We need a bellows-sealed hand shut-off valve for people who build gas-sampling and analyser panels. They isolate damp process gas, solvent vapour and vacuum lines. Some of the gas is poisonous, so nothing may leak outward and no grease may touch it. Plan on 5,000 a year. Working range is vacuum to 60 bar at up to 80 °C, with a 90 bar proof test. I want a Cv of at least 0.3 and 10,000 open-and-shut cycles. A gloved hand has to shut it at full pressure with no more than 2 N m, in two turns or less, with a definite stop at each end. It must also open reliably under vacuum.

It drops into lines that already exist. Both ends are 1/4 in metal-gasket face-seal joints with female 9/16-18 UNF nuts on a 3/4 in (19.05 mm) hexagon. The sealing beads are 8 mm in diameter and 70.5 mm apart. Fitters must be able to helium-check each line joint without taking it apart. Some valves hang on the tube, so keep it under 400 g. Others mount through a 19.5 mm hole in a panel up to 8 mm thick, with 45 mm of depth behind the panel's back face. On the panels they sit side by side at 60 mm centres, with their lines parallel, and fingers need 10 mm between neighbouring handwheels.

We're a turned-fittings shop with a welding bench. Our bar racks are metric, we have no forging dies, and one person assembles and tests each valve by hand.

**Design reasoning**

**What the valve has to withstand**

I rate it at 69 bar, 15% over the brief. The bellows is 12 mm outside and 8 mm inside, so its mean diameter is 10 mm. Pressure pushes the stem up with 78.5 mm² × 6.9 MPa = 540 N. Stretching the bellows takes about 100 N more (estimate). A plastic seat needs about 10 MPa on its 55 mm², or 560 N. Closing thrust is therefore 1,200 N. A 2 N m hand on a well-greased thread (friction 0.10) gives 2,000 N mm / 0.86 mm = 2,300 N, so I take 2,400 N as the strength case.

**1. Gas outside the bellows**

With gas inside, 69 bar would try to bow a 20.7 mm column sideways. With gas outside, that instability is absent. The inside opens only to the drive thread, so the grease stays on the air side.

The bellows is 316L, four plies of 0.08 mm. A single 0.32 mm wall would see four times the bending stress for the same travel. Free length is 20.8 mm. It works from 20.7 mm open to 22.3 mm shut, or 22.55 mm with the tip fully squeezed.

**2. Fitting into 45 mm behind the panel**

The bellows' upper end is welded to a ring that is clamped on the body's neck. With a flat ring, the neck and union nut would rise 10.5 mm, and the panel would sit 48.8 mm above the base. That fails. So the ring has a collar that carries the weld 10.5 mm up inside the bonnet, and the panel rests on the union nut at 38.3 mm.

**3. A bonnet joint that does not twist the bellows**

A bonnet screwed straight into the body would drag the ring round as it tightened. Instead a union nut, M23 x 1, presses on the bonnet's flange. The flange presses the ring onto a silver-coated 316L gasket, 0.5 mm thick. A 0.5 mm gap stays between flange and neck, so all the clamp force goes through the gasket.

At 54 N m the clamp is 14 kN (friction 0.16) to 27 kN (0.08). At 69 bar the worst lift is 1.3 kN of pressure on the ring plus 2.4 kN of screw thrust, so the clamp exceeds it 3.7 times.

**4. A stem that slides and a screw that turns**

A turning stem would wring the bellows, so the two are separate pieces.
- **Pushing:** a 6 mm ball carries the thrust. In the soft 316L stem it lies in a seat of its own radius: 2,400 N / 15.7 mm² = 153 MPa. In the screw it touches a cone along a line at about 1,800 MPa, so the screw is 17-4PH hardened to 40 HRC.
- **Pulling:** the bellows alone would lift the stem, but its pull fades to nothing at free length, and a tip stuck under vacuum could stay shut. Two 2 mm spring pins in the screw's cup catch the stem's head after 0.3 mm of play.

**5. Thread, turns and torque**

The drive thread is 3/8-24 UNF. One and a half turns give 1.59 mm. At 1.5 mm of lift the gap at the seat is about 15.5 mm², close to the 15.9 mm² of the 4.5 mm orifice, so more travel would only cost bellows life.

Torque at 1,200 N and friction 0.15:
- thread: 1,200 × 4.42 mm × (0.038 + 0.173) = 1.1 N m
- ball: about 0.3 N m
- O-ring round the screw: about 0.06 N m

That is 1.5 N m in all. The lead angle is 2.2°, so the setting holds itself. Engagement is 14 mm, 1.5 diameters, at both ends of travel.

**6. Seat and stops**

A metal tip would need many times the seat stress, and PTFE creeps more at 80 °C. The tip is PCTFE, with a 118° cone that matches the seat. With the line empty, 2 N m would put 42 MPa on it. So after 0.25 mm of squeeze the steel skirt of its holder lands outside the sealing ring. The upper stop is a cone on the screw's cup that meets one in the bonnet, and it keeps the screw from being wound out.

**7. End nuts that cannot come off**

The nut's 9.5 mm hole will not pass the gland's 12.2 mm head. Glands turned in one with the body would leave no way to fit the nuts. So each gland is separate and is welded into a 2 mm socket after its nut is on. A 1.6 mm hole in the nut, level with the gasket, takes the helium probe.

**8. Passages drilled through the sockets**

The inlet drops at 40° to a well under the orifice. The outlet rises at 15° from its socket into the chamber. Both are straight 4.5 mm holes. The wall between inlet and chamber is 1.05 mm at its thinnest.

**9. Handwheel**

At 60 mm centres with a 10 mm gap, the wheel may be 50 mm at most. I take 48 mm. It is phenolic on a brass insert. The same 14.8 cm³ in steel would add about 98 g and break the mass limit.

**10. A bonnet that holds when the bellows splits**

The bellows' life figure is a mean, so some will fail sooner. From an open bonnet, a split bellows would let poisonous gas out through the drive thread and under the bonnet's foot. Two seals close these ways:
- **Under the foot:** a second gasket like the first lies in a 0.5 mm recess of the flange, on the weld ring, and carries the same clamp force. The flange is 3.5 mm thick, which leaves 3 mm over the recess. At 90 bar the lift is 272 mm² × 9 MPa = 2.4 kN of pressure plus at most 2.4 kN of screw thrust. The 14 kN clamp exceeds that 2.9 times.
- **Round the screw:** a 6.07 x 1.78 mm O-ring in the bonnet's top grips the plain shank above the drive thread. It is 90 Shore FKM and has a gap of only 0.08 mm a side to bridge. A ring so small and hard can't be folded into a closed groove, so it goes in from above and an M12 x 1 plug closes the groove over it. At 90 bar the plug holds back 36 mm² × 9 MPa = 320 N. At 1 N of drag per millimetre (estimate) it costs 19.6 N × 3.1 mm = 0.06 N m.

Before release, a valve with a pierced bellows must pass the 90 bar proof test and a helium check.

**Making the pieces**
- **Body:** 316L flat bar, turned, milled and drilled. Guide bore, seat and gasket face are cut in one chucking.
- **Glands, weld ring, stem:** turned 316L. Ring and stem have thin lips, so the bellows welds need little heat.
- **Bonnet, seal plug, tip holder:** turned 316.
- **Bellows:** formed hydraulically from thin 316L tube.
- **Tip, wheel insert:** turned from PCTFE rod and brass bar.
- **Union and panel nuts:** turned from metric hexagon bar, 25 and 22 mm.
- **End nuts:** the inch hexagon is milled on round bar, because our racks are metric.
- **Screw:** turned, cross-drilled, then hardened for the ball and the spring pins. Its shank and the edges of its flat are polished to spare the O-ring.
- **Gaskets and label:** blanked from strip.
- **Handwheel:** moulded over its insert, with 1° of draft and a side pin for the set-screw hole.
- **Bought:** ball, spring pins, M4 set screw, O-ring.

**Assembly**
1. Slide each end nut on its gland and weld the glands in.
2. Weld the bellows to stem and ring, and leak-test the unit.
3. Crimp the tip into its holder. Screw the holder into the stem at 1.4 N m, gripping the stem's own flats.
4. Grease the ball, put ball and stem head into the cup, and drive in both pins. Leak-test the bellows again, because the sealed bonnet will hide it from the last test.
5. Press the greased O-ring into the bonnet's top and screw the greased plug down over it at 3 N m. With the bonnet upside down, lay a gasket in its foot and screw the actuator in to its upper stop.
6. Lay the other gasket in the neck, lower the unit, and torque the greased union nut with the valve open.
7. Add panel nut, handwheel, set screw and label, then proof-test at 90 bar and helium-test.

**Check against the brief**

| Target | Verdict |
|---|---|
| 60 bar, 90 bar proof, no leak | Clamp force is sufficient, with a split bellows too; union joint's strength at 54 N m still open; bellows and welds to be tested, and both bonnet seals on a valve with a pierced bellows |
| Vacuum to 80 °C | Pins lift the stem under vacuum; seat tightness at 80 °C to be tested |
| No grease in the gas | Met while the bellows is whole: all grease is on the air side of bellows and gasket; not met after a split |
| 2 N m | By calculation 1.5 N m at 69 bar; the O-ring's drag to be tested |
| Two turns, two stops | Met: 1.5 turns to first touch, 1.74 at most with the tip fully squeezed |
| Cv 0.3 | To be tested; about 0.35 with a loss coefficient of 7 |
| 10,000 cycles | To be tested; estimated mean about 40,000 |
| Line joints | Met: 9/16-18 UNF, 19.05 mm hexagon, 8 mm beads 70.5 mm apart, probe hole |
| Panel | Met: 19.05 mm thread, up to 10.5 mm of panel, 38.3 mm behind it |
| 10 mm between wheels | Met, 12 mm |
| 400 g | Met, about 350 g summed from the pieces |
| Damp gas, solvent vapour | While the bellows is whole, the gas touches only 316, 316L, silver and PCTFE; the tip's swelling in the buyer's solvents to be tested |
| 5,000 a year, each built and tested by one person | Not shown; welding, assembly and test times to be added up |

**Weak spots**
- The union joint has little left at 54 N m. With slippery grease it sees 27 kN against an estimated limit of 28 kN, and the first tightening may leave a slight set. That torque is a maximum. This stays open: before release the torque must come down, with the gaskets tested at the lower clamp force, or the nut, only 1 mm thick at its flats, needs a larger hexagon.
- At 27 kN each gasket carries 27,000 / 66 mm² = 410 MPa and takes a set, so both are renewed whenever the joint is opened.
- The tip holder has no lock beyond its 1.4 N m, against about 0.4 N m of ball drag, which loosens it on opening. If it turns in the 10,000-cycle test, it must be staked to the stem.
- A split bellows doesn't show from outside. The gas then reaches the drive thread's grease and the O-ring, which ketone vapour swells in time. That isn't solved: the bonnet needs a plugged test port below the O-ring, and the ring a compound that withstands ketones, such as FFKM. To keep the gas off grease even then, a dry film must replace the grease inside the bonnet, with torque and wear tested again. None of this is in the model yet.

design.py (build123d, millimetres) builds the pieces and their assembly, and ends with product, the parts list, where each made piece names the folder of its shop programs. Its other words: bodies: what moves as one, the first standing still; joins: how the copies of a body hold; joints: a tree, each at 0 in the pose drawn; flexible: thin and springy; stops: copies that meet at the end of a range; loops: pins that close a linkage; springs: their two ends; order: each copy with the way it comes from, and how far; show: about six seconds of the product at work; stands: false if it is held, hung or bolted down; mounted: what a wall, door or bench holds; comes_out: pulls right out; yearly: how many are made in a year; spec: the ratings, loads, sizes and flows of such a product.

FILE: design.py
"""Bellows-sealed shut-off valve with 1/4 in female face-seal ends, standing open."""
from math import cos, radians, sin, tan

from build123d import *


# Threads: major diameter, pitch
INCH = 25.4
PORT_D, PORT_P = 14.29, INCH / 18  # 9/16-18 UNF of the 1/4 in face-seal standard
PANEL_D, PANEL_P = 19.05, INCH / 20  # 3/4-20 UNEF, for a 19.5 panel hole
NECK_D, NECK_P = 23, 1  # M23 x 1
DRIVE_D, DRIVE_P = 9.53, INCH / 24  # 3/8-24 UNF
STUD_D, STUD_P = 5, 0.8  # M5
SCREW_D, SCREW_P, SCREW_L, SCREW_POINT, SCREW_SOCKET = 4, 0.7, 6, 0.5, 2.3  # M4 set screw
RUN_OUT, FINE_RELIEF = 3, 1.6  # the panel thread's run-out, and the other threads' reliefs
TURNS = 1.5  # from open to shut
STROKE = TURNS * DRIVE_P
SQUEEZE = 0.25  # from the tip's first touch until the holder's skirt lands on the seat
SLOPE = tan(radians(30))  # of the back seat and the hexagons' chamfers
CONE = 118  # drill points, seat, tip and the ball's pocket
POINT = 1 / tan(radians(CONE / 2))
BREAK = 0.3  # broken edges

# Body
BLOCK, BLOCK_H, BLOCK_CHAMFER = 25, 21, 0.4
PORT_Z, WELD_D, WELD_L, WELD_R = 14.5, 9.8, 0.6, 0.5  # the collars that melt into the glands' welds
SOCKET_D, SOCKET_DEPTH = 9, 2
NECK_TOP, NECK_CHAMFER, NECK_RELIEF_D = 30.8, 0.7, 21.6
RECESS_D, RECESS_DEPTH = 19, 2  # takes gasket and weld ring
GUIDE_D, SEAT_APEX, ORIFICE = 13.5, 10.4, 4.5  # the whole floor of the bore is the seat's cone
INLET_SLANT, INLET_DROP, OUTLET_SLANT, OUTLET_L = 40, 0.7, 15, 6.5  # drilled from the sockets' floors
WELD_X = BLOCK / 2 + WELD_L
SOCKET_X = WELD_X - SOCKET_DEPTH
FLOOR_Z = SEAT_APEX + GUIDE_D / 2 * POINT
WELL_Z = PORT_Z - INLET_DROP - SOCKET_X * tan(radians(INLET_SLANT))  # where the inlet meets the orifice
DRILLINGS = [  # start, direction, depth
    ((-SOCKET_X, 0, PORT_Z - INLET_DROP), (cos(radians(INLET_SLANT)), 0, -sin(radians(INLET_SLANT))), SOCKET_X / cos(radians(INLET_SLANT))),
    ((SOCKET_X, 0, PORT_Z), (-cos(radians(OUTLET_SLANT)), 0, sin(radians(OUTLET_SLANT))), OUTLET_L)]
ARROW_Z, ARROW_L, ARROW_SHAFT, ARROW_HEAD_L, ARROW_HEAD_W = 13.5, 11.5, 2, 2.2, 3.8
ARROW_LINE, ARROW_DEPTH = 0.32, 0.15

# Gland and end nut: 1/4 in metal-gasket face-seal standard
FACE_TO_FACE = 70.5
GLAND_D, GLAND_BORE = SOCKET_D - 0.1, 4.6
HEAD_D, HEAD_L, BEAD_D, BEAD_R = 12.2, 5, 8, 0.7
GLAND_L = FACE_TO_FACE / 2 - SOCKET_X
END_AF, END_L, END_COLLAR_D, END_COLLAR_L, END_HOLE, END_MOUTH = 19.05, 20.6, 18.2, 2.5, 9.5, 15.2
END_SHOULDER, END_CORE, END_THREAD_L, END_RELIEF_D, END_RELIEF_L = 3.2, 12.9, 11.4, 14.5, 2.5  # full thread right up to the relief
LEAK_D, LEAK_SINK, LEAK_Z = 1.6, 2.2, END_SHOULDER + HEAD_L  # test hole, over the gasket
END_X = FACE_TO_FACE / 2 - LEAK_Z
END_SLIDE = END_X - WELD_X

# Gasket and weld ring
GASKET_D, GASKET_BORE, GASKET_T = RECESS_D - 0.4, 16.2, 0.5
RING_D, RING_T, RING_BORE, RING_H = RECESS_D - 0.1, 2, 12.8, 12.5
COLLAR_D, LIP_D, LIP_H, CUFF_L, CUFF_PLAY, CUFF_LEAD = 14.4, 13, 0.6, 1.2, 0.04, 0.7
GASKET_Z = NECK_TOP - RECESS_DEPTH
RING_Z = GASKET_Z + GASKET_T

# Bonnet and its nuts
BONNET_Z = RING_Z + RING_T
BONNET_D, BONNET_H, BONNET_R, PANEL_THREAD_TOP = 16.5, 45, 1.5, 22
FLANGE_D, FLANGE_T = 21.7, 3.5  # with a recess below for the second gasket
FOOT_BORE, FOOT_DEPTH, BONNET_BORE = COLLAR_D + 0.1, RING_H - RING_T + 0.5, 13.5
UNION_AF, UNION_FACE, UNION_CORNERS, UNION_H, UNION_TURN = 25, 25.5, 28.3, 15.5, 24  # metric hexagon bar, as for the panel nut
UNION_COLLAR_D, UNION_COLLAR_H, UNION_HOLE = 24.8, 2.5, 19.2
UNION_SHOULDER, UNION_CORE, UNION_THREAD_L, UNION_MOUTH = 3.5, 21.9, 9, 23.3
UNION_BREAK = 0.1  # clears the tool's radius at the bonnet's flange
UNION_Z = BONNET_Z + FLANGE_T + UNION_SHOULDER - UNION_H
PANEL_AF, PANEL_FACE, PANEL_T, PANEL_MOUTH, PANEL_Z, PANEL_TURN = 22, 23.5, 3.2, 19.2, 43.5, 27

# Tip insert and holder
TIP_D, TIP_L, TIP_NOSE, TIP_PROUD, POCKET_LEAD = 9.5, 5, 3, 2.4, 0.1  # 55 mm2 of it bear on the seat
CRIMP_R, CRIMP_DEPTH, CRIMP_Z = 0.7, 0.5, 1.3  # above the skirt's edge
SKIRT_D, HOLDER_D, HOLDER_AF, HOLDER_H = 11, GUIDE_D - 0.1, 12, 4.8
STUD_L, STUD_RELIEF_D, STUD_RELIEF_L = 6.5, 3.9, 1.5
VENT_D, CROSS_VENT_D = 1.2, 1  # they open the stem's blind hole and the insert's pocket to the chamber
POCKET = TIP_L - TIP_PROUD
VENT_Z = (POCKET + HOLDER_H) / 2
STOP_D = TIP_NOSE + 2 * (TIP_PROUD - SQUEEZE) / POINT  # from here outward the skirt's edge is coned like the seat
STOP_H = (SKIRT_D - STOP_D) / 2 * POINT
TIP_Z = SEAT_APEX + TIP_NOSE / 2 * POINT + STROKE
HOLDER_Z = TIP_Z + TIP_PROUD

# Stem, bellows and swivel coupling
BELLOWS_D, BELLOWS_BORE, BELLOWS_FREE = 12, 8, 20.8
STEM_FOOT_D, STEM_FLANGE_T, STEM_LIP_T, SPIGOT_D, SPIGOT_L = 10.4, 1, 0.4, BELLOWS_BORE - 0.05, 1  # weld lip and register for the bellows
STEM_D, STEM_L, STEM_AF, STEM_FLAT_L = 7.6, 28.6, 6, 2.3
STEM_THREAD_L, STEM_HOLE_L, STEM_CORE = 8.5, 10.2, STUD_D - STUD_P
STEM_HEAD_T, GROOVE_D, GROOVE_W = 1.4, 4.2, 2.7  # the pins lift on the head's flat underside
BALL_D, BALL_SUNK = 6, 1  # the ball lies in a seat of its own radius
PIN_D, PIN_L, PIN_WALL, PIN_LEAD, PIN_SLOT = 2, 10, 0.4, 0.45, 0.24  # ISO 8752
PIN_OFFSET, PIN_PLAY, PIN_SPOT_D = 3.2, 0.3, 2.5
STEM_Z = HOLDER_Z + HOLDER_H
BELLOWS_Z = STEM_Z + STEM_FLANGE_T
BELLOWS_L = RING_Z + RING_H - BELLOWS_Z
GROOVE_TOP = STEM_L - STEM_HEAD_T
GROOVE_FOOT = GROOVE_TOP - GROOVE_W
BALL_Z = STEM_Z + STEM_L - BALL_SUNK + BALL_D / 2
PIN_Z = STEM_Z + GROOVE_TOP - PIN_PLAY - PIN_D / 2

# Actuator
CUP_D, CUP_H, CUP_BORE, CUP_DEPTH, CUP_PIN_Z = 13, 5.3, STEM_D + 0.2, 5, 2
BALL_POCKET, DRIVE_RELIEF_D = BALL_D + 0.1, 8.1
ACTUATOR_Z = PIN_Z - CUP_PIN_Z
CUP_APEX = BALL_Z + BALL_D / 2 / sin(radians(CONE / 2)) - ACTUATOR_Z
CUP_TOP = CUP_H + (CUP_D - DRIVE_D) / 2 * SLOPE
BACK_SEAT = ACTUATOR_Z + CUP_H - (BONNET_BORE - CUP_D) / 2 * SLOPE - BONNET_Z
HUB_BORE = 6.35
SHANK_D, SHANK_FOOT = HUB_BORE - 0.1, 23.9
ACTUATOR_L, FLAT_X, FLAT_L, CENTRE_D, CENTRE_DEPTH = 48.2, 2.5, 6, 2.3, 2

# Screw seal: an O-ring in the bonnet's top, on the plain shank
DRIVE_END, DRIVE_END_D = 35.2, 10  # the bonnet's drive thread ends in a relief
SEAL_BORE, SEAL_GROOVE_D, SEAL_Z, SEAL_GROOVE_W = SHANK_D + 0.15, SHANK_D + 2.95, 37.8, 2.4
SEAL_W, SEAL_R = 1.78, 0.5  # as squeezed by 0.3 between shank and groove
PLUG_D, PLUG_P, PLUG_RELIEF_D, PLUG_SLOT_W, PLUG_SLOT_DEPTH = 12, 1, 12.4, 1.6, 1.4  # M12 x 1, closes the groove from above
PILOT_D, PILOT_L = SEAL_GROOVE_D - 0.05, 0.8  # centres the plug round the shank
PLUG_FOOT = SEAL_Z + SEAL_GROOVE_W + PILOT_L  # the shoulder that the plug is tightened on
PLUG_H = PILOT_L + BONNET_H - PLUG_FOOT

# Handwheel
WHEEL_Z, WHEEL_TURN = 79.9, -112
HUB_D, HUB_H, HUB_R, WHEEL_D, WHEEL_H, CROWN_H, RIM_R, DRAFT = 25.4, 13.5, 0.6, 48, 22, 1.3, 0.8, 1
RIBS, FLUTE_DEPTH, CROWN_R = 80, 0.5, 1.2
LABEL_D, LABEL_T, LABEL_PLAY = 39.5, 0.3, 0.3
SCREW_Z, SCREW_HOLE = 6, 4.6
CORED_D, CORED_DEPTH = 40, 4.5  # hollow under the wheel
INSERT_D, INSERT_L, INSERT_BORE_L = 16, 17, 13.5
FLAT_Z = WHEEL_Z + SCREW_Z - ACTUATOR_Z

UP = (Align.CENTER, Align.CENTER, Align.MIN)


def half(*steps):
    """Half section of a round piece, from (diameter, height) corners."""
    return Polygon(*[(d / 2, z) for d, z in steps], align=None)


def corners_at(sketch, *steps):
    """The vertices of a half section at these (diameter, height) corners."""
    return [sketch.vertices().sort_by_distance((d / 2, z, 0))[0] for d, z in steps]


def hexagon_outline(af, across, z0, z1):
    """The turned outline of a hexagon: 30 degree chamfers from the flats out to the corners."""
    drop = (across - af) / 2 * SLOPE
    return [(af, z0), (across, z0 + drop), (across, z1 - drop), (af, z1)]


def corners(af):
    return af / cos(radians(30))


def arrow_outline():
    tail, neck = -ARROW_L / 2, ARROW_L / 2 - ARROW_HEAD_L
    side = [(tail, ARROW_SHAFT / 2), (neck, ARROW_SHAFT / 2), (neck, ARROW_HEAD_W / 2)]
    return [*side, (ARROW_L / 2, 0), *[(x, -y) for x, y in reversed(side)]]


def make_body():
    with BuildPart() as body:
        Box(BLOCK, BLOCK, BLOCK_H, align=UP)
        chamfer(body.edges().filter_by(Axis.Z), BLOCK_CHAMFER)
        chamfer(body.edges().group_by(Axis.Z)[0], BLOCK_CHAMFER)
        with Locations((0, 0, PORT_Z)):  # weld collars
            Cylinder(WELD_D / 2, 2 * WELD_X, rotation=(0, 90, 0))
        fillet(body.edges().filter_by(GeomType.CIRCLE).filter_by_position(Axis.X, -BLOCK / 2 - WELD_R, BLOCK / 2 + WELD_R), WELD_R)
        with Locations(*[Plane((side * WELD_X, 0, PORT_Z), z_dir=(side, 0, 0)) for side in (-1, 1)]):  # sockets for the glands
            Hole(SOCKET_D / 2, SOCKET_DEPTH)
        with BuildSketch(Plane.XZ) as neck:  # threaded neck with its relief
            half((0, BLOCK_H), (NECK_RELIEF_D, BLOCK_H), (NECK_RELIEF_D, BLOCK_H + FINE_RELIEF), (NECK_D, BLOCK_H + FINE_RELIEF), (NECK_D, NECK_TOP), (0, NECK_TOP))
            chamfer(corners_at(neck, (NECK_D, NECK_TOP)), NECK_CHAMFER)
        revolve(axis=Axis.Z)
        with BuildSketch(Plane.XZ) as bore:  # gasket recess, guide bore with its lead-in, seat and orifice
            half((0, NECK_TOP), (RECESS_D, NECK_TOP), (RECESS_D, GASKET_Z), (GUIDE_D, GASKET_Z), (GUIDE_D, FLOOR_Z),
                 (ORIFICE, SEAT_APEX + ORIFICE / 2 * POINT), (ORIFICE, WELL_Z), (0, WELL_Z - ORIFICE / 2 * POINT))
            chamfer(corners_at(bore, (GUIDE_D, GASKET_Z)), BREAK)
        revolve(axis=Axis.Z, mode=Mode.SUBTRACT)
        for start, way, depth in DRILLINGS:  # inlet, outlet
            drilling = Axis(start, way)
            with BuildSketch(Plane(drilling.position, x_dir=(0, 1, 0), z_dir=Vector(0, 1, 0).cross(drilling.direction))):
                half((0, -ORIFICE), (ORIFICE, -ORIFICE), (ORIFICE, depth), (0, depth + ORIFICE / 2 * POINT))
            revolve(axis=drilling, mode=Mode.SUBTRACT)
        with BuildSketch(Plane((0, -BLOCK / 2, ARROW_Z), x_dir=(1, 0, 0), z_dir=(0, -1, 0))):  # flow arrow, engraved as a vee
            arrow = Polygon(*arrow_outline(), align=None, mode=Mode.PRIVATE)
            offset(arrow, ARROW_LINE / 2, kind=Kind.INTERSECTION, mode=Mode.ADD)
            offset(arrow, -ARROW_LINE / 2, kind=Kind.INTERSECTION, mode=Mode.SUBTRACT)
        extrude(amount=-ARROW_DEPTH, taper=45, mode=Mode.SUBTRACT)
    return body.part


def make_gland():
    face, back = GLAND_L - BEAD_R, GLAND_L - HEAD_L
    with BuildPart() as gland:
        with BuildSketch(Plane.XZ) as section:
            half((GLAND_BORE, 0), (GLAND_D, 0), (GLAND_D, back), (HEAD_D, back), (HEAD_D, face), (GLAND_BORE, face))
            chamfer(corners_at(section, (HEAD_D, face), (GLAND_D, 0)), BREAK)
            with Locations((BEAD_D / 2, face)):  # sealing bead
                Circle(BEAD_R)
        revolve(axis=Axis.Z)
    return gland.part


def make_end_nut():
    thread_end, sink = END_L - END_THREAD_L, (END_MOUTH - PORT_D) / 2
    relief_end = thread_end - END_RELIEF_L
    with BuildPart() as nut:
        with BuildSketch():
            RegularPolygon(END_AF / 2, 6, major_radius=False, rotation=30)
        extrude(amount=END_L)
        with BuildSketch(Plane.XZ) as section:
            half((END_HOLE, 0), (END_COLLAR_D, 0), (END_COLLAR_D, END_COLLAR_L),
                 *hexagon_outline(END_AF - BREAK, corners(END_AF) + BREAK, END_COLLAR_L, END_L),
                 (END_MOUTH, END_L), (PORT_D, END_L - sink), (PORT_D, thread_end), (END_RELIEF_D, thread_end), (END_RELIEF_D, relief_end),
                 (END_CORE, relief_end), (END_CORE, END_SHOULDER), (END_HOLE, END_SHOULDER))
            chamfer(corners_at(section, (END_COLLAR_D, 0)), BREAK)
        revolve(axis=Axis.Z, mode=Mode.INTERSECT)
        with Locations(Plane((END_AF / 2, 0, LEAK_Z), z_dir=(1, 0, 0))):
            CounterSinkHole(LEAK_D / 2, LEAK_SINK / 2, END_AF / 2, 90)
    return nut.part


def make_gasket():
    with BuildPart() as gasket:
        with BuildSketch():
            Circle(GASKET_D / 2)
            Circle(GASKET_BORE / 2, mode=Mode.SUBTRACT)
        extrude(amount=GASKET_T)
    return gasket.part


def make_weld_ring():
    seat = BELLOWS_D + CUFF_PLAY
    with BuildPart() as ring:
        with BuildSketch(Plane.XZ):
            half((RING_BORE, 0), (RING_D, 0), (RING_D, RING_T), (COLLAR_D, RING_T), (COLLAR_D, RING_H - LIP_H), (LIP_D, RING_H - LIP_H),
                 (LIP_D, RING_H), (seat, RING_H), (seat, RING_H - CUFF_L), (RING_BORE, RING_H - CUFF_L - CUFF_LEAD))
        revolve(axis=Axis.Z)
    return ring.part


def make_bellows():
    with BuildPart() as bellows:  # four plies, folded; trimmed at a crest below, a plain cuff above; drawn as a tube
        with BuildSketch():
            Circle(BELLOWS_D / 2)
            Circle(BELLOWS_BORE / 2, mode=Mode.SUBTRACT)
        extrude(amount=BELLOWS_L)
    return bellows.part


def make_stem():
    lip, spigot = STEM_FLANGE_T - STEM_LIP_T, STEM_FLANGE_T + SPIGOT_L
    with BuildPart() as stem:
        with BuildSketch(Plane.XZ) as section:
            half((STUD_D, 0), (STEM_FOOT_D, 0), (STEM_FOOT_D, lip), (BELLOWS_D, lip), (BELLOWS_D, STEM_FLANGE_T), (SPIGOT_D, STEM_FLANGE_T),
                 (SPIGOT_D, spigot), (STEM_D, spigot + BREAK), (STEM_D, GROOVE_FOOT), (GROOVE_D, GROOVE_FOOT), (GROOVE_D, GROOVE_TOP),
                 (STEM_D, GROOVE_TOP), (STEM_D, STEM_L), (0, STEM_L),
                 (0, STEM_HOLE_L + STEM_CORE / 2 * POINT), (STEM_CORE, STEM_HOLE_L), (STEM_CORE, STEM_THREAD_L), (STUD_D, STEM_THREAD_L))
            chamfer(corners_at(section, (STEM_D, STEM_L), (STUD_D, 0)), BREAK)
            with Locations((0, BALL_Z - STEM_Z)):  # seat for the ball
                Circle(BALL_D / 2, mode=Mode.SUBTRACT)
        revolve(axis=Axis.Z)
        with Locations(*[(0, side * STEM_AF, GROOVE_FOOT - STEM_FLAT_L) for side in (-1, 1)]):  # spanner flats, open to the groove
            Box(STEM_D, STEM_AF, STEM_FLAT_L, align=UP, mode=Mode.SUBTRACT)
    return stem.part


def make_tip_holder(crimped=True):
    top, neck = HOLDER_H + STUD_L, HOLDER_H + STUD_RELIEF_L
    with BuildPart() as holder:
        with BuildSketch(Plane.XZ) as section:
            half((TIP_D, 0), (STOP_D, 0), (SKIRT_D, STOP_H), (SKIRT_D, POCKET), (HOLDER_D, POCKET), (HOLDER_D, HOLDER_H),
                 (STUD_RELIEF_D, HOLDER_H), (STUD_RELIEF_D, neck), (STUD_D, neck), (STUD_D, top), (VENT_D, top), (VENT_D, POCKET), (TIP_D, POCKET))
            chamfer(corners_at(section, (STUD_D, top)), (STUD_D - STUD_RELIEF_D) / 2)
            chamfer(corners_at(section, (HOLDER_D, POCKET), (HOLDER_D, HOLDER_H)), BREAK)
            chamfer(corners_at(section, (TIP_D, 0)), POCKET_LEAD)
            if crimped:  # the skirt, rolled into the insert's groove
                with Locations((TIP_D / 2 + CRIMP_R - CRIMP_DEPTH, CRIMP_Z)):
                    Circle(CRIMP_R)
                with Locations((SKIRT_D / 2 + CRIMP_R - CRIMP_DEPTH, CRIMP_Z)):
                    Circle(CRIMP_R, mode=Mode.SUBTRACT)
        revolve(axis=Axis.Z)
        with Locations(*[(0, side * HOLDER_AF, 0) for side in (-1, 1)]):  # flats for the spanner, and for the gas to pass the guide
            Box(HOLDER_D, HOLDER_AF, HOLDER_H, align=UP, mode=Mode.SUBTRACT)
        with Locations(Plane((0, -HOLDER_AF / 2, VENT_Z), z_dir=(0, -1, 0))):
            Hole(CROSS_VENT_D / 2, HOLDER_AF / 2)
    return holder.part


def make_tip_insert():
    with BuildPart() as tip:
        with BuildSketch(Plane.XZ) as section:
            half((0, 0), (TIP_NOSE, 0), (TIP_D, (TIP_D - TIP_NOSE) / 2 * POINT), (TIP_D, TIP_L), (0, TIP_L))
            chamfer(corners_at(section, (TIP_D, TIP_L)), BREAK)
            with Locations((TIP_D / 2 + CRIMP_R - CRIMP_DEPTH, TIP_PROUD + CRIMP_Z)):
                Circle(CRIMP_R, mode=Mode.SUBTRACT)
        revolve(axis=Axis.Z)
    return tip.part


def make_actuator():
    thread_foot, thread_top = CUP_TOP + FINE_RELIEF, SHANK_FOOT - (DRIVE_D - SHANK_D) / 2
    with BuildPart() as actuator:
        with BuildSketch(Plane.XZ) as section:
            half((CUP_BORE, 0), (CUP_D, 0), (CUP_D, CUP_H), (DRIVE_D, CUP_TOP), (DRIVE_RELIEF_D, CUP_TOP), (DRIVE_RELIEF_D, thread_foot), (DRIVE_D, thread_foot),
                 (DRIVE_D, thread_top), (SHANK_D, SHANK_FOOT), (SHANK_D, ACTUATOR_L), (CENTRE_D, ACTUATOR_L),
                 (0, ACTUATOR_L - CENTRE_DEPTH), (0, CUP_APEX), (BALL_POCKET, CUP_APEX - BALL_POCKET / 2 * POINT),
                 (BALL_POCKET, CUP_DEPTH + (CUP_BORE - BALL_POCKET) / 2 * POINT), (CUP_BORE, CUP_DEPTH))
            chamfer(corners_at(section, (CUP_BORE, 0), (CUP_D, 0), (SHANK_D, ACTUATOR_L)), BREAK)
        revolve(axis=Axis.Z)
        with Locations(*[Plane((CUP_D / 2, side * PIN_OFFSET, CUP_PIN_Z), z_dir=(1, 0, 0)) for side in (-1, 1)]):  # the pins go in flush with the spot faces
            CounterBoreHole(PIN_D / 2, PIN_SPOT_D / 2, (CUP_D - PIN_L) / 2, CUP_D)
        with Locations((FLAT_X + SHANK_D / 2, 0, FLAT_Z)):  # flat for the set screw
            Box(SHANK_D, SHANK_D, FLAT_L, mode=Mode.SUBTRACT)
    return actuator.part


def make_bonnet():
    thread_top = PANEL_THREAD_TOP - (PANEL_D - BONNET_D) / 2
    with BuildPart() as bonnet:
        with BuildSketch(Plane.XZ) as section:
            half((FOOT_BORE, GASKET_T), (RECESS_D, GASKET_T), (RECESS_D, 0), (FLANGE_D, 0), (FLANGE_D, FLANGE_T), (PANEL_D, FLANGE_T),
                 (PANEL_D, thread_top), (BONNET_D, PANEL_THREAD_TOP), (BONNET_D, BONNET_H), (PLUG_D, BONNET_H),
                 (PLUG_D, PLUG_FOOT + FINE_RELIEF), (PLUG_RELIEF_D, PLUG_FOOT + FINE_RELIEF), (PLUG_RELIEF_D, PLUG_FOOT),
                 (SEAL_GROOVE_D, PLUG_FOOT), (SEAL_GROOVE_D, SEAL_Z), (SEAL_BORE, SEAL_Z),
                 (SEAL_BORE, DRIVE_END + FINE_RELIEF), (DRIVE_END_D, DRIVE_END + FINE_RELIEF), (DRIVE_END_D, DRIVE_END),
                 (DRIVE_D, DRIVE_END), (DRIVE_D, BACK_SEAT + (BONNET_BORE - DRIVE_D) / 2 * SLOPE),
                 (BONNET_BORE, BACK_SEAT), (BONNET_BORE, FOOT_DEPTH), (FOOT_BORE, FOOT_DEPTH))
            fillet(corners_at(section, (BONNET_D, BONNET_H)), BONNET_R)
            chamfer(corners_at(section, (FOOT_BORE, GASKET_T), (PLUG_D, BONNET_H), (SEAL_GROOVE_D, PLUG_FOOT)), BREAK)
        revolve(axis=Axis.Z)
    return bonnet.part


def make_union_nut():
    ceiling = UNION_H - UNION_SHOULDER
    with BuildPart() as nut:
        with BuildSketch():
            RegularPolygon(UNION_AF / 2, 6, major_radius=False)
        extrude(amount=UNION_H)
        with BuildSketch(Plane.XZ) as section:
            half((UNION_MOUTH, 0), (UNION_COLLAR_D, 0), (UNION_COLLAR_D, UNION_COLLAR_H), *hexagon_outline(UNION_FACE, UNION_CORNERS, UNION_COLLAR_H, UNION_H),
                 (UNION_HOLE, UNION_H), (UNION_HOLE, ceiling), (UNION_CORE, ceiling), (UNION_CORE, UNION_THREAD_L),
                 (NECK_D, UNION_THREAD_L), (NECK_D, (UNION_MOUTH - NECK_D) / 2))
            chamfer(corners_at(section, (UNION_COLLAR_D, 0)), BREAK)
            chamfer(corners_at(section, (UNION_HOLE, ceiling)), UNION_BREAK)
        revolve(axis=Axis.Z, mode=Mode.INTERSECT)
    return nut.part


def make_panel_nut():
    sink = (PANEL_MOUTH - PANEL_D) / 2 * SLOPE
    with BuildPart() as nut:
        with BuildSketch():
            RegularPolygon(PANEL_AF / 2, 6, major_radius=False)
        extrude(amount=PANEL_T)
        with BuildSketch(Plane.XZ):
            half((PANEL_MOUTH, 0), *hexagon_outline(PANEL_FACE, corners(PANEL_AF) + BREAK, 0, PANEL_T),
                 (PANEL_MOUTH, PANEL_T), (PANEL_D, PANEL_T - sink), (PANEL_D, sink))
        revolve(axis=Axis.Z, mode=Mode.INTERSECT)
    return nut.part


def make_wheel_insert():
    with BuildPart() as insert:  # a diamond knurl above the screw keys it in the resin; drawn plain
        with BuildSketch(Plane.XZ) as section:
            half((HUB_BORE, 0), (INSERT_D, 0), (INSERT_D, INSERT_L), (0, INSERT_L), (0, INSERT_BORE_L + HUB_BORE / 2 * POINT), (HUB_BORE, INSERT_BORE_L))
            chamfer(corners_at(section, (HUB_BORE, 0)), BREAK)
        revolve(axis=Axis.Z)
        with BuildSketch(Plane.YZ):
            with Locations((0, SCREW_Z)):
                Circle(SCREW_D / 2)
        extrude(amount=INSERT_D, mode=Mode.SUBTRACT)
    return insert.part


def make_handwheel():
    lean, parting, floor = tan(radians(DRAFT)), WHEEL_H - CROWN_H, HUB_H + CORED_DEPTH
    hub_foot, rim_foot, recess = HUB_D - HUB_H * lean, WHEEL_D - 2 * (parting - HUB_H) * lean, LABEL_D + LABEL_PLAY
    hub_root, crown, cored = hub_foot + 2 * floor * lean, WHEEL_D - 2 * CROWN_H * lean, CORED_D - 2 * CORED_DEPTH * lean
    with BuildPart() as wheel:
        with BuildSketch(Plane.XZ) as section:
            half((INSERT_D, 0), (hub_foot, 0), (hub_root, floor), (cored, floor), (CORED_D, HUB_H), (rim_foot, HUB_H), (WHEEL_D, parting),
                 (crown, WHEEL_H), (recess, WHEEL_H), (recess, WHEEL_H - LABEL_T), (0, WHEEL_H - LABEL_T), (0, INSERT_L), (INSERT_D, INSERT_L))
            fillet(corners_at(section, (crown, WHEEL_H), (hub_root, floor), (cored, floor)), CROWN_R)
            fillet(corners_at(section, (rim_foot, HUB_H)), RIM_R)
            fillet(corners_at(section, (hub_foot, 0)), HUB_R)
        revolve(axis=Axis.Z)
        with BuildSketch(Plane.XY.offset(parting)):  # flutes between the ribs
            with PolarLocations(WHEEL_D / 2, RIBS):
                RegularPolygon(FLUTE_DEPTH, 4)
        extrude(amount=HUB_H - parting, taper=-DRAFT, mode=Mode.SUBTRACT)
        with BuildSketch(Plane.YZ):  # way in for the set screw
            with Locations((0, SCREW_Z)):
                Circle(SCREW_HOLE / 2)
        extrude(amount=HUB_D, mode=Mode.SUBTRACT)
    return wheel.part


def make_label():
    with BuildPart() as label:
        Cylinder(LABEL_D / 2, LABEL_T, align=UP)
    return label.part


def make_ball():
    with BuildPart() as ball:
        Sphere(BALL_D / 2)
    return ball.part


def make_pin():
    with BuildPart() as pin:
        Cylinder(PIN_D / 2, PIN_L)
        chamfer(pin.edges().filter_by(GeomType.CIRCLE), PIN_LEAD, PIN_WALL / 2)
        Cylinder(PIN_D / 2 - PIN_WALL, PIN_L, mode=Mode.SUBTRACT)
        with Locations((PIN_D / 2, 0, 0)):  # the slot, fitted downward, away from the stem's head
            Box(PIN_D, PIN_SLOT, PIN_L, mode=Mode.SUBTRACT)
    return pin.part


def make_seal():
    with BuildPart() as seal:  # drawn as squeezed in its groove
        with BuildSketch(Plane.XZ) as section:
            half((SHANK_D, 0), (SEAL_GROOVE_D, 0), (SEAL_GROOVE_D, SEAL_W), (SHANK_D, SEAL_W))
            fillet(section.vertices(), SEAL_R)
        revolve(axis=Axis.Z)
    return seal.part


def make_seal_plug():
    with BuildPart() as plug:
        with BuildSketch(Plane.XZ) as section:
            half((SEAL_BORE, 0), (PILOT_D, 0), (PILOT_D, PILOT_L), (PLUG_D, PILOT_L), (PLUG_D, PLUG_H), (SEAL_BORE, PLUG_H))
            chamfer(corners_at(section, (PLUG_D, PILOT_L), (PLUG_D, PLUG_H)), BREAK)
        revolve(axis=Axis.Z)
        with Locations((0, 0, PLUG_H - PLUG_SLOT_DEPTH)):  # screwdriver slot
            Box(2 * PLUG_D, PLUG_SLOT_W, PLUG_SLOT_DEPTH, align=UP, mode=Mode.SUBTRACT)
    return plug.part


def make_set_screw():
    with BuildPart() as screw:
        Cylinder(SCREW_D / 2, SCREW_L, align=(Align.CENTER, Align.CENTER, Align.MAX))
        chamfer(screw.edges().sort_by(Axis.Z)[0], SCREW_POINT)
        with BuildSketch():
            RegularPolygon(SCREW_D / 4, 6, major_radius=False)
        extrude(amount=-SCREW_SOCKET, mode=Mode.SUBTRACT)
    return screw.part


if __name__ == "__main__":
    gland, end_nut, gasket, pin = make_gland(), make_end_nut(), make_gasket(), make_pin()
    ports = [Plane((0, 0, PORT_Z), x_dir=(0, 0, 1), z_dir=(side, 0, 0)).location for side in (-1, 1)]
    turned = Rot(0, 0, WHEEL_TURN)
    assembly = Compound(children=[
        Location() * make_body(),  # Body-1
        *[port * Pos(0, 0, SOCKET_X) * gland for port in ports],  # Gland
        *[port * Pos(0, 0, END_X) * end_nut for port in ports],  # End nut
        *[Pos(0, 0, z) * gasket for z in (GASKET_Z, BONNET_Z)],  # Bonnet gasket
        Pos(0, 0, RING_Z) * make_weld_ring(),  # Weld ring-1
        Pos(0, 0, BELLOWS_Z) * make_bellows(),  # Bellows-1
        Pos(0, 0, STEM_Z) * make_stem(),  # Stem-1
        Pos(0, 0, HOLDER_Z) * make_tip_holder(),  # Tip holder-1
        Pos(0, 0, TIP_Z) * make_tip_insert(),  # Tip insert-1
        Pos(0, 0, BALL_Z) * make_ball(),  # Thrust ball-1
        *[turned * Location((0, side * PIN_OFFSET, PIN_Z), (0, 90, 0)) * pin for side in (-1, 1)],  # Coupling pin
        turned * Pos(0, 0, ACTUATOR_Z) * make_actuator(),  # Actuator-1
        Pos(0, 0, BONNET_Z) * make_bonnet(),  # Bonnet-1
        Pos(0, 0, BONNET_Z + SEAL_Z) * make_seal(),  # Screw seal-1
        Pos(0, 0, BONNET_Z + PLUG_FOOT - PILOT_L) * make_seal_plug(),  # Seal plug-1
        Location((0, 0, UNION_Z), (0, 0, UNION_TURN)) * make_union_nut(),  # Union nut-1
        Location((0, 0, PANEL_Z), (0, 0, PANEL_TURN)) * make_panel_nut(),  # Panel nut-1
        turned * Pos(0, 0, WHEEL_Z) * make_wheel_insert(),  # Wheel insert-1
        turned * Pos(0, 0, WHEEL_Z) * make_handwheel(),  # Handwheel-1
        turned * Location((FLAT_X + SCREW_L, 0, WHEEL_Z + SCREW_Z), (0, 90, 0)) * make_set_screw(),  # Set screw-1
        Pos(0, 0, WHEEL_Z + WHEEL_H - LABEL_T) * make_label(),  # Label disc-1
    ])


def thread(male, d, pitch, z0, z1):
    return {"male": male, "d": d, "pitch": pitch, "from": [0, 0, z0], "to": [0, 0, z1]}


def made(folder, material, finish, *threads, **more):
    return {"folder": folder, "material": material, "finish": finish, **({"threads": list(threads)} if threads else {}), **more}


STEEL, WELD_STEEL = "stainless steel 316", "stainless steel 316L"  # bar is cold-drawn, 310 MPa at yield
SHUT = -360 * TURNS
PANEL_DOWN = -360 * (PANEL_Z - UNION_Z - UNION_H) / PANEL_P
PANEL_OFF = 360 * (BONNET_Z + PANEL_THREAD_TOP - PANEL_Z) / PANEL_P
ABOVE, BELOW = [0, 0, 1], [0, 0, -1]
SCREW_WAY = [cos(radians(WHEEL_TURN)), sin(radians(WHEEL_TURN)), 0]
ENDS = [("inlet", 1, -1), ("outlet", 2, 1)]

product = {
    "name": "Bellows-sealed valve with 1/4 in female face-seal ends",
    "yearly": 5000,
    "pieces": {
        "Body": made("body", WELD_STEEL, "stainless", thread(True, NECK_D, NECK_P, BLOCK_H + FINE_RELIEF, NECK_TOP)),
        "Gland": made("gland", WELD_STEEL, "stainless"),
        "End nut": made("end_nut", STEEL, "stainless", thread(False, PORT_D, PORT_P, END_L - END_THREAD_L, END_L)),
        "Bonnet gasket": made("gasket", WELD_STEEL, "silver"),
        "Weld ring": made("weld_ring", WELD_STEEL, "stainless"),
        "Bellows": made("bellows", WELD_STEEL, "stainless"),
        "Stem": made("stem", WELD_STEEL, "stainless", thread(False, STUD_D, STUD_P, 0, STEM_THREAD_L)),
        "Tip holder": made("tip_holder", STEEL, "stainless", thread(True, STUD_D, STUD_P, HOLDER_H + STUD_RELIEF_L, HOLDER_H + STUD_L), set=True),
        "Tip insert": made("tip_insert", "PCTFE", "white plastic"),
        "Actuator": made("actuator", "stainless steel 17-4PH", "blackened steel", thread(True, DRIVE_D, DRIVE_P, CUP_TOP + FINE_RELIEF, SHANK_FOOT)),
        "Bonnet": made("bonnet", STEEL, "stainless", thread(True, PANEL_D, PANEL_P, FLANGE_T + RUN_OUT, PANEL_THREAD_TOP),
                       thread(False, DRIVE_D, DRIVE_P, BACK_SEAT, DRIVE_END), thread(False, PLUG_D, PLUG_P, PLUG_FOOT + FINE_RELIEF, BONNET_H)),
        "Seal plug": made("seal_plug", STEEL, "stainless", thread(True, PLUG_D, PLUG_P, PILOT_L, PLUG_H), set=True),
        "Union nut": made("union_nut", STEEL, "stainless", thread(False, NECK_D, NECK_P, 0, UNION_THREAD_L)),
        "Panel nut": made("panel_nut", STEEL, "stainless", thread(False, PANEL_D, PANEL_P, 0, PANEL_T)),
        "Wheel insert": made("wheel_insert", "brass C360", "brass"),
        "Handwheel": made("handwheel", "bakelite", "black plastic"),
        "Label disc": made("label", "aluminium 1050-H14", "aluminium"),
        "Thrust ball": {"bought": f"BALL {BALL_D}", "material": "stainless steel 440C"},
        "Coupling pin": {"bought": f"slotted spring pin ISO 8752 {PIN_D} x {PIN_L}, heavy duty, 2.82 kN", "material": "spring steel", "finish": "oiled spring steel",
                         "grams": 0.146, "flexible": True},
        "Set screw": {"bought": f"ISO4026 M{SCREW_D}x{SCREW_L}", "finish": "blackened steel"},
        "Screw seal": {"bought": "O-ring 6.07 x 1.78, 90 Shore", "material": "FKM", "finish": "black plastic", "grams": 0.12, "flexible": True},
    },
    "bodies": {
        "frame": ["Body-1"],
        # the ball lies loose in its pocket and goes round with it
        "handwheel": ["Actuator-1", "Thrust ball-1", "Coupling pin-1", "Coupling pin-2", "Wheel insert-1", "Handwheel-1", "Set screw-1", "Label disc-1"],
        "stem": ["Stem-1", "Tip holder-1", "Tip insert-1"],
        "panel nut": ["Panel nut-1"],
        **{f"{end} nut": [f"End nut-{n}"] for end, n, side in ENDS},
    },
    "joins": [
        ["Gland-1", "Body-1", "weld"], ["Gland-2", "Body-1", "weld"],  # socket welds: TIG under argon fuses collar and gland all round, 1.5 deep
        ["Bellows-1", "Weld ring-1", "weld"],  # laser edge weld, the cuff flush with the lip
        ["Bellows-1", "Stem-1", "weld"],  # laser edge weld round the flange's lip; it also keeps the stem from turning
        ["Coupling pin-1", "Actuator-1", "press"], ["Coupling pin-2", "Actuator-1", "press"],
        ["Tip holder-1", "Tip insert-1", "crimp"],
        ["Screw seal-1", "Bonnet-1", "press"],  # squeezed into its groove
        ["Handwheel-1", "Wheel insert-1", "overmould"],
        ["Label disc-1", "Handwheel-1", "glue"],
    ],
    "joints": [
        {"name": "handwheel", "type": "screw", "on": "frame", "moves": "handwheel", "at": [0, 0, 0], "axis": ABOVE, "pitch": DRIVE_P, "range": [SHUT, 0]},
        {"name": "stem", "type": "slide", "on": "frame", "moves": "stem", "at": [0, 0, STEM_Z], "axis": ABOVE, "range": [-STROKE, 0]},
        {"name": "panel nut", "type": "screw", "on": "frame", "moves": "panel nut", "at": [0, 0, PANEL_Z], "axis": ABOVE, "pitch": PANEL_P,
         "range": [PANEL_DOWN, PANEL_OFF], "comes_out": True},
        *[{"name": f"{end} nut", "type": "turn-slide", "on": "frame", "moves": f"{end} nut", "at": [side * END_X, 0, PORT_Z], "axis": [side, 0, 0],
           "range": {"slide": [-END_SLIDE, 0]}} for end, n, side in ENDS],
    ],
    "loops": [{"between": ["stem", "handwheel"], "at": [0, 0, BALL_Z], "axis": ABOVE}],  # the ball pushes; the pins pull, after their play
    "stops": [
        {"joint": "handwheel", "at": SHUT, "between": ["Tip insert-1", "Body-1"]},  # first touch; the tip is then squeezed, at most until the skirt lands
        {"joint": "handwheel", "at": 0, "between": ["Actuator-1", "Bonnet-1"]},
        {"joint": "panel nut", "at": PANEL_DOWN, "between": ["Panel nut-1", "Union nut-1"]},
        *[{"joint": f"{end} nut.slide", "at": at, "between": [f"End nut-{n}", stop]}
          for end, n, side in ENDS for at, stop in ((0, f"Gland-{n}"), (-END_SLIDE, "Body-1"))],
    ],
    "springs": [{"copy": "Bellows-1", "from": ["stem", [0, 0, BELLOWS_Z]], "to": ["frame", [0, 0, BELLOWS_Z + BELLOWS_L]]}],  # a seal, welded at both ends, that is a little squeezed when open and stretched when shut, no return spring
    "order": [
        {"put": ["Body-1"]},
        *[step for end, n, side in ENDS for step in (
            {"group": end, "steps": [{"put": [f"End nut-{n}"]}, {"put": [f"Gland-{n}"], "from": [side, 0, 0], "travel": 40}]},
            {"put": [f"@{end}"], "from": [side, 0, 0], "travel": 10})],
        {"put": ["Bonnet gasket-1"], "from": ABOVE, "travel": 10},
        {"group": "tip", "steps": [{"put": ["Tip insert-1"]}, {"put": ["Tip holder-1"], "from": ABOVE, "travel": 10}]},
        {"group": "sealed bonnet", "steps": [
            {"put": ["Bonnet-1"]},
            {"put": ["Screw seal-1"], "from": ABOVE, "travel": 10},
            {"put": ["Seal plug-1"], "from": ABOVE, "travel": 15},
            {"put": ["Bonnet gasket-2"], "from": BELOW, "travel": 10}]},
        {"group": "bonnet unit", "steps": [
            {"put": ["Stem-1"]},
            {"put": ["Bellows-1"], "from": ABOVE, "travel": 30},
            {"put": ["Weld ring-1"], "from": ABOVE, "travel": 35},
            {"put": ["@tip"], "from": BELOW, "travel": 10},
            {"put": ["Thrust ball-1"], "from": ABOVE, "travel": 30},  # ball, groove and drive thread are packed with MoS2 grease
            {"put": ["Actuator-1"], "from": ABOVE, "travel": 42},
            {"put": ["Coupling pin-1", "Coupling pin-2"], "from": SCREW_WAY, "travel": 15},
            {"put": ["@sealed bonnet"], "from": ABOVE, "travel": 105}]},
        {"put": ["@bonnet unit"], "from": ABOVE, "travel": 45},
        {"put": ["Union nut-1"], "from": ABOVE, "travel": 73},  # 54 N m; thread and shoulder are greased, so the stack stands still on its dry gaskets
        {"put": ["Panel nut-1"], "from": ABOVE, "travel": 53},
        {"group": "wheel", "steps": [{"put": ["Wheel insert-1"]}, {"put": ["Handwheel-1"], "from": ABOVE, "travel": 20}]},  # moulded round it
        {"put": ["@wheel"], "from": ABOVE, "travel": 15},
        {"put": ["Set screw-1"], "from": SCREW_WAY, "travel": 15},
        {"put": ["Label disc-1"], "from": ABOVE, "travel": 5},
    ],
    "show": [
        {"move": {"handwheel": SHUT}, "seconds": 2},
        {"move": {"inlet nut.slide": -8, "outlet nut.slide": -8}, "seconds": 0.8},
        {"move": {"inlet nut.slide": 0, "outlet nut.slide": 0, "inlet nut.turn": 360, "outlet nut.turn": 360}, "seconds": 1.2},
        {"move": {"handwheel": 0}, "seconds": 2},
    ],
    "stands": False,
    "mounted": ["Gland-1", "Gland-2"],  # drawn against the line by the end nuts; a panel may also hold the bonnet
    "spec": {
        "size": [2 * (END_X + END_L), WHEEL_D, WHEEL_Z + WHEEL_H],
        "mates": [["End nut-1", "9/16-18 UNF"], ["End nut-2", "9/16-18 UNF"]],
        "work": [{"drive": "handwheel", "by": "hand", "out": "stem", "travel": 1.6, "newtons": 1200}],  # pressure 540, bellows 100, seat 560
        "loads": [{"in": "Body-1", "bar": 69}, {"joint": "handwheel", "newton_metres": 2}],
        "flows": [{"of": "nitrogen", "bar": 69, "in": [1 - FACE_TO_FACE / 2, 0, PORT_Z], "out": [FACE_TO_FACE / 2 - 1, 0, PORT_Z],
                   "open": {"handwheel": 0}, "shut": {"handwheel": SHUT}, "bore": ORIFICE}],
    },
}
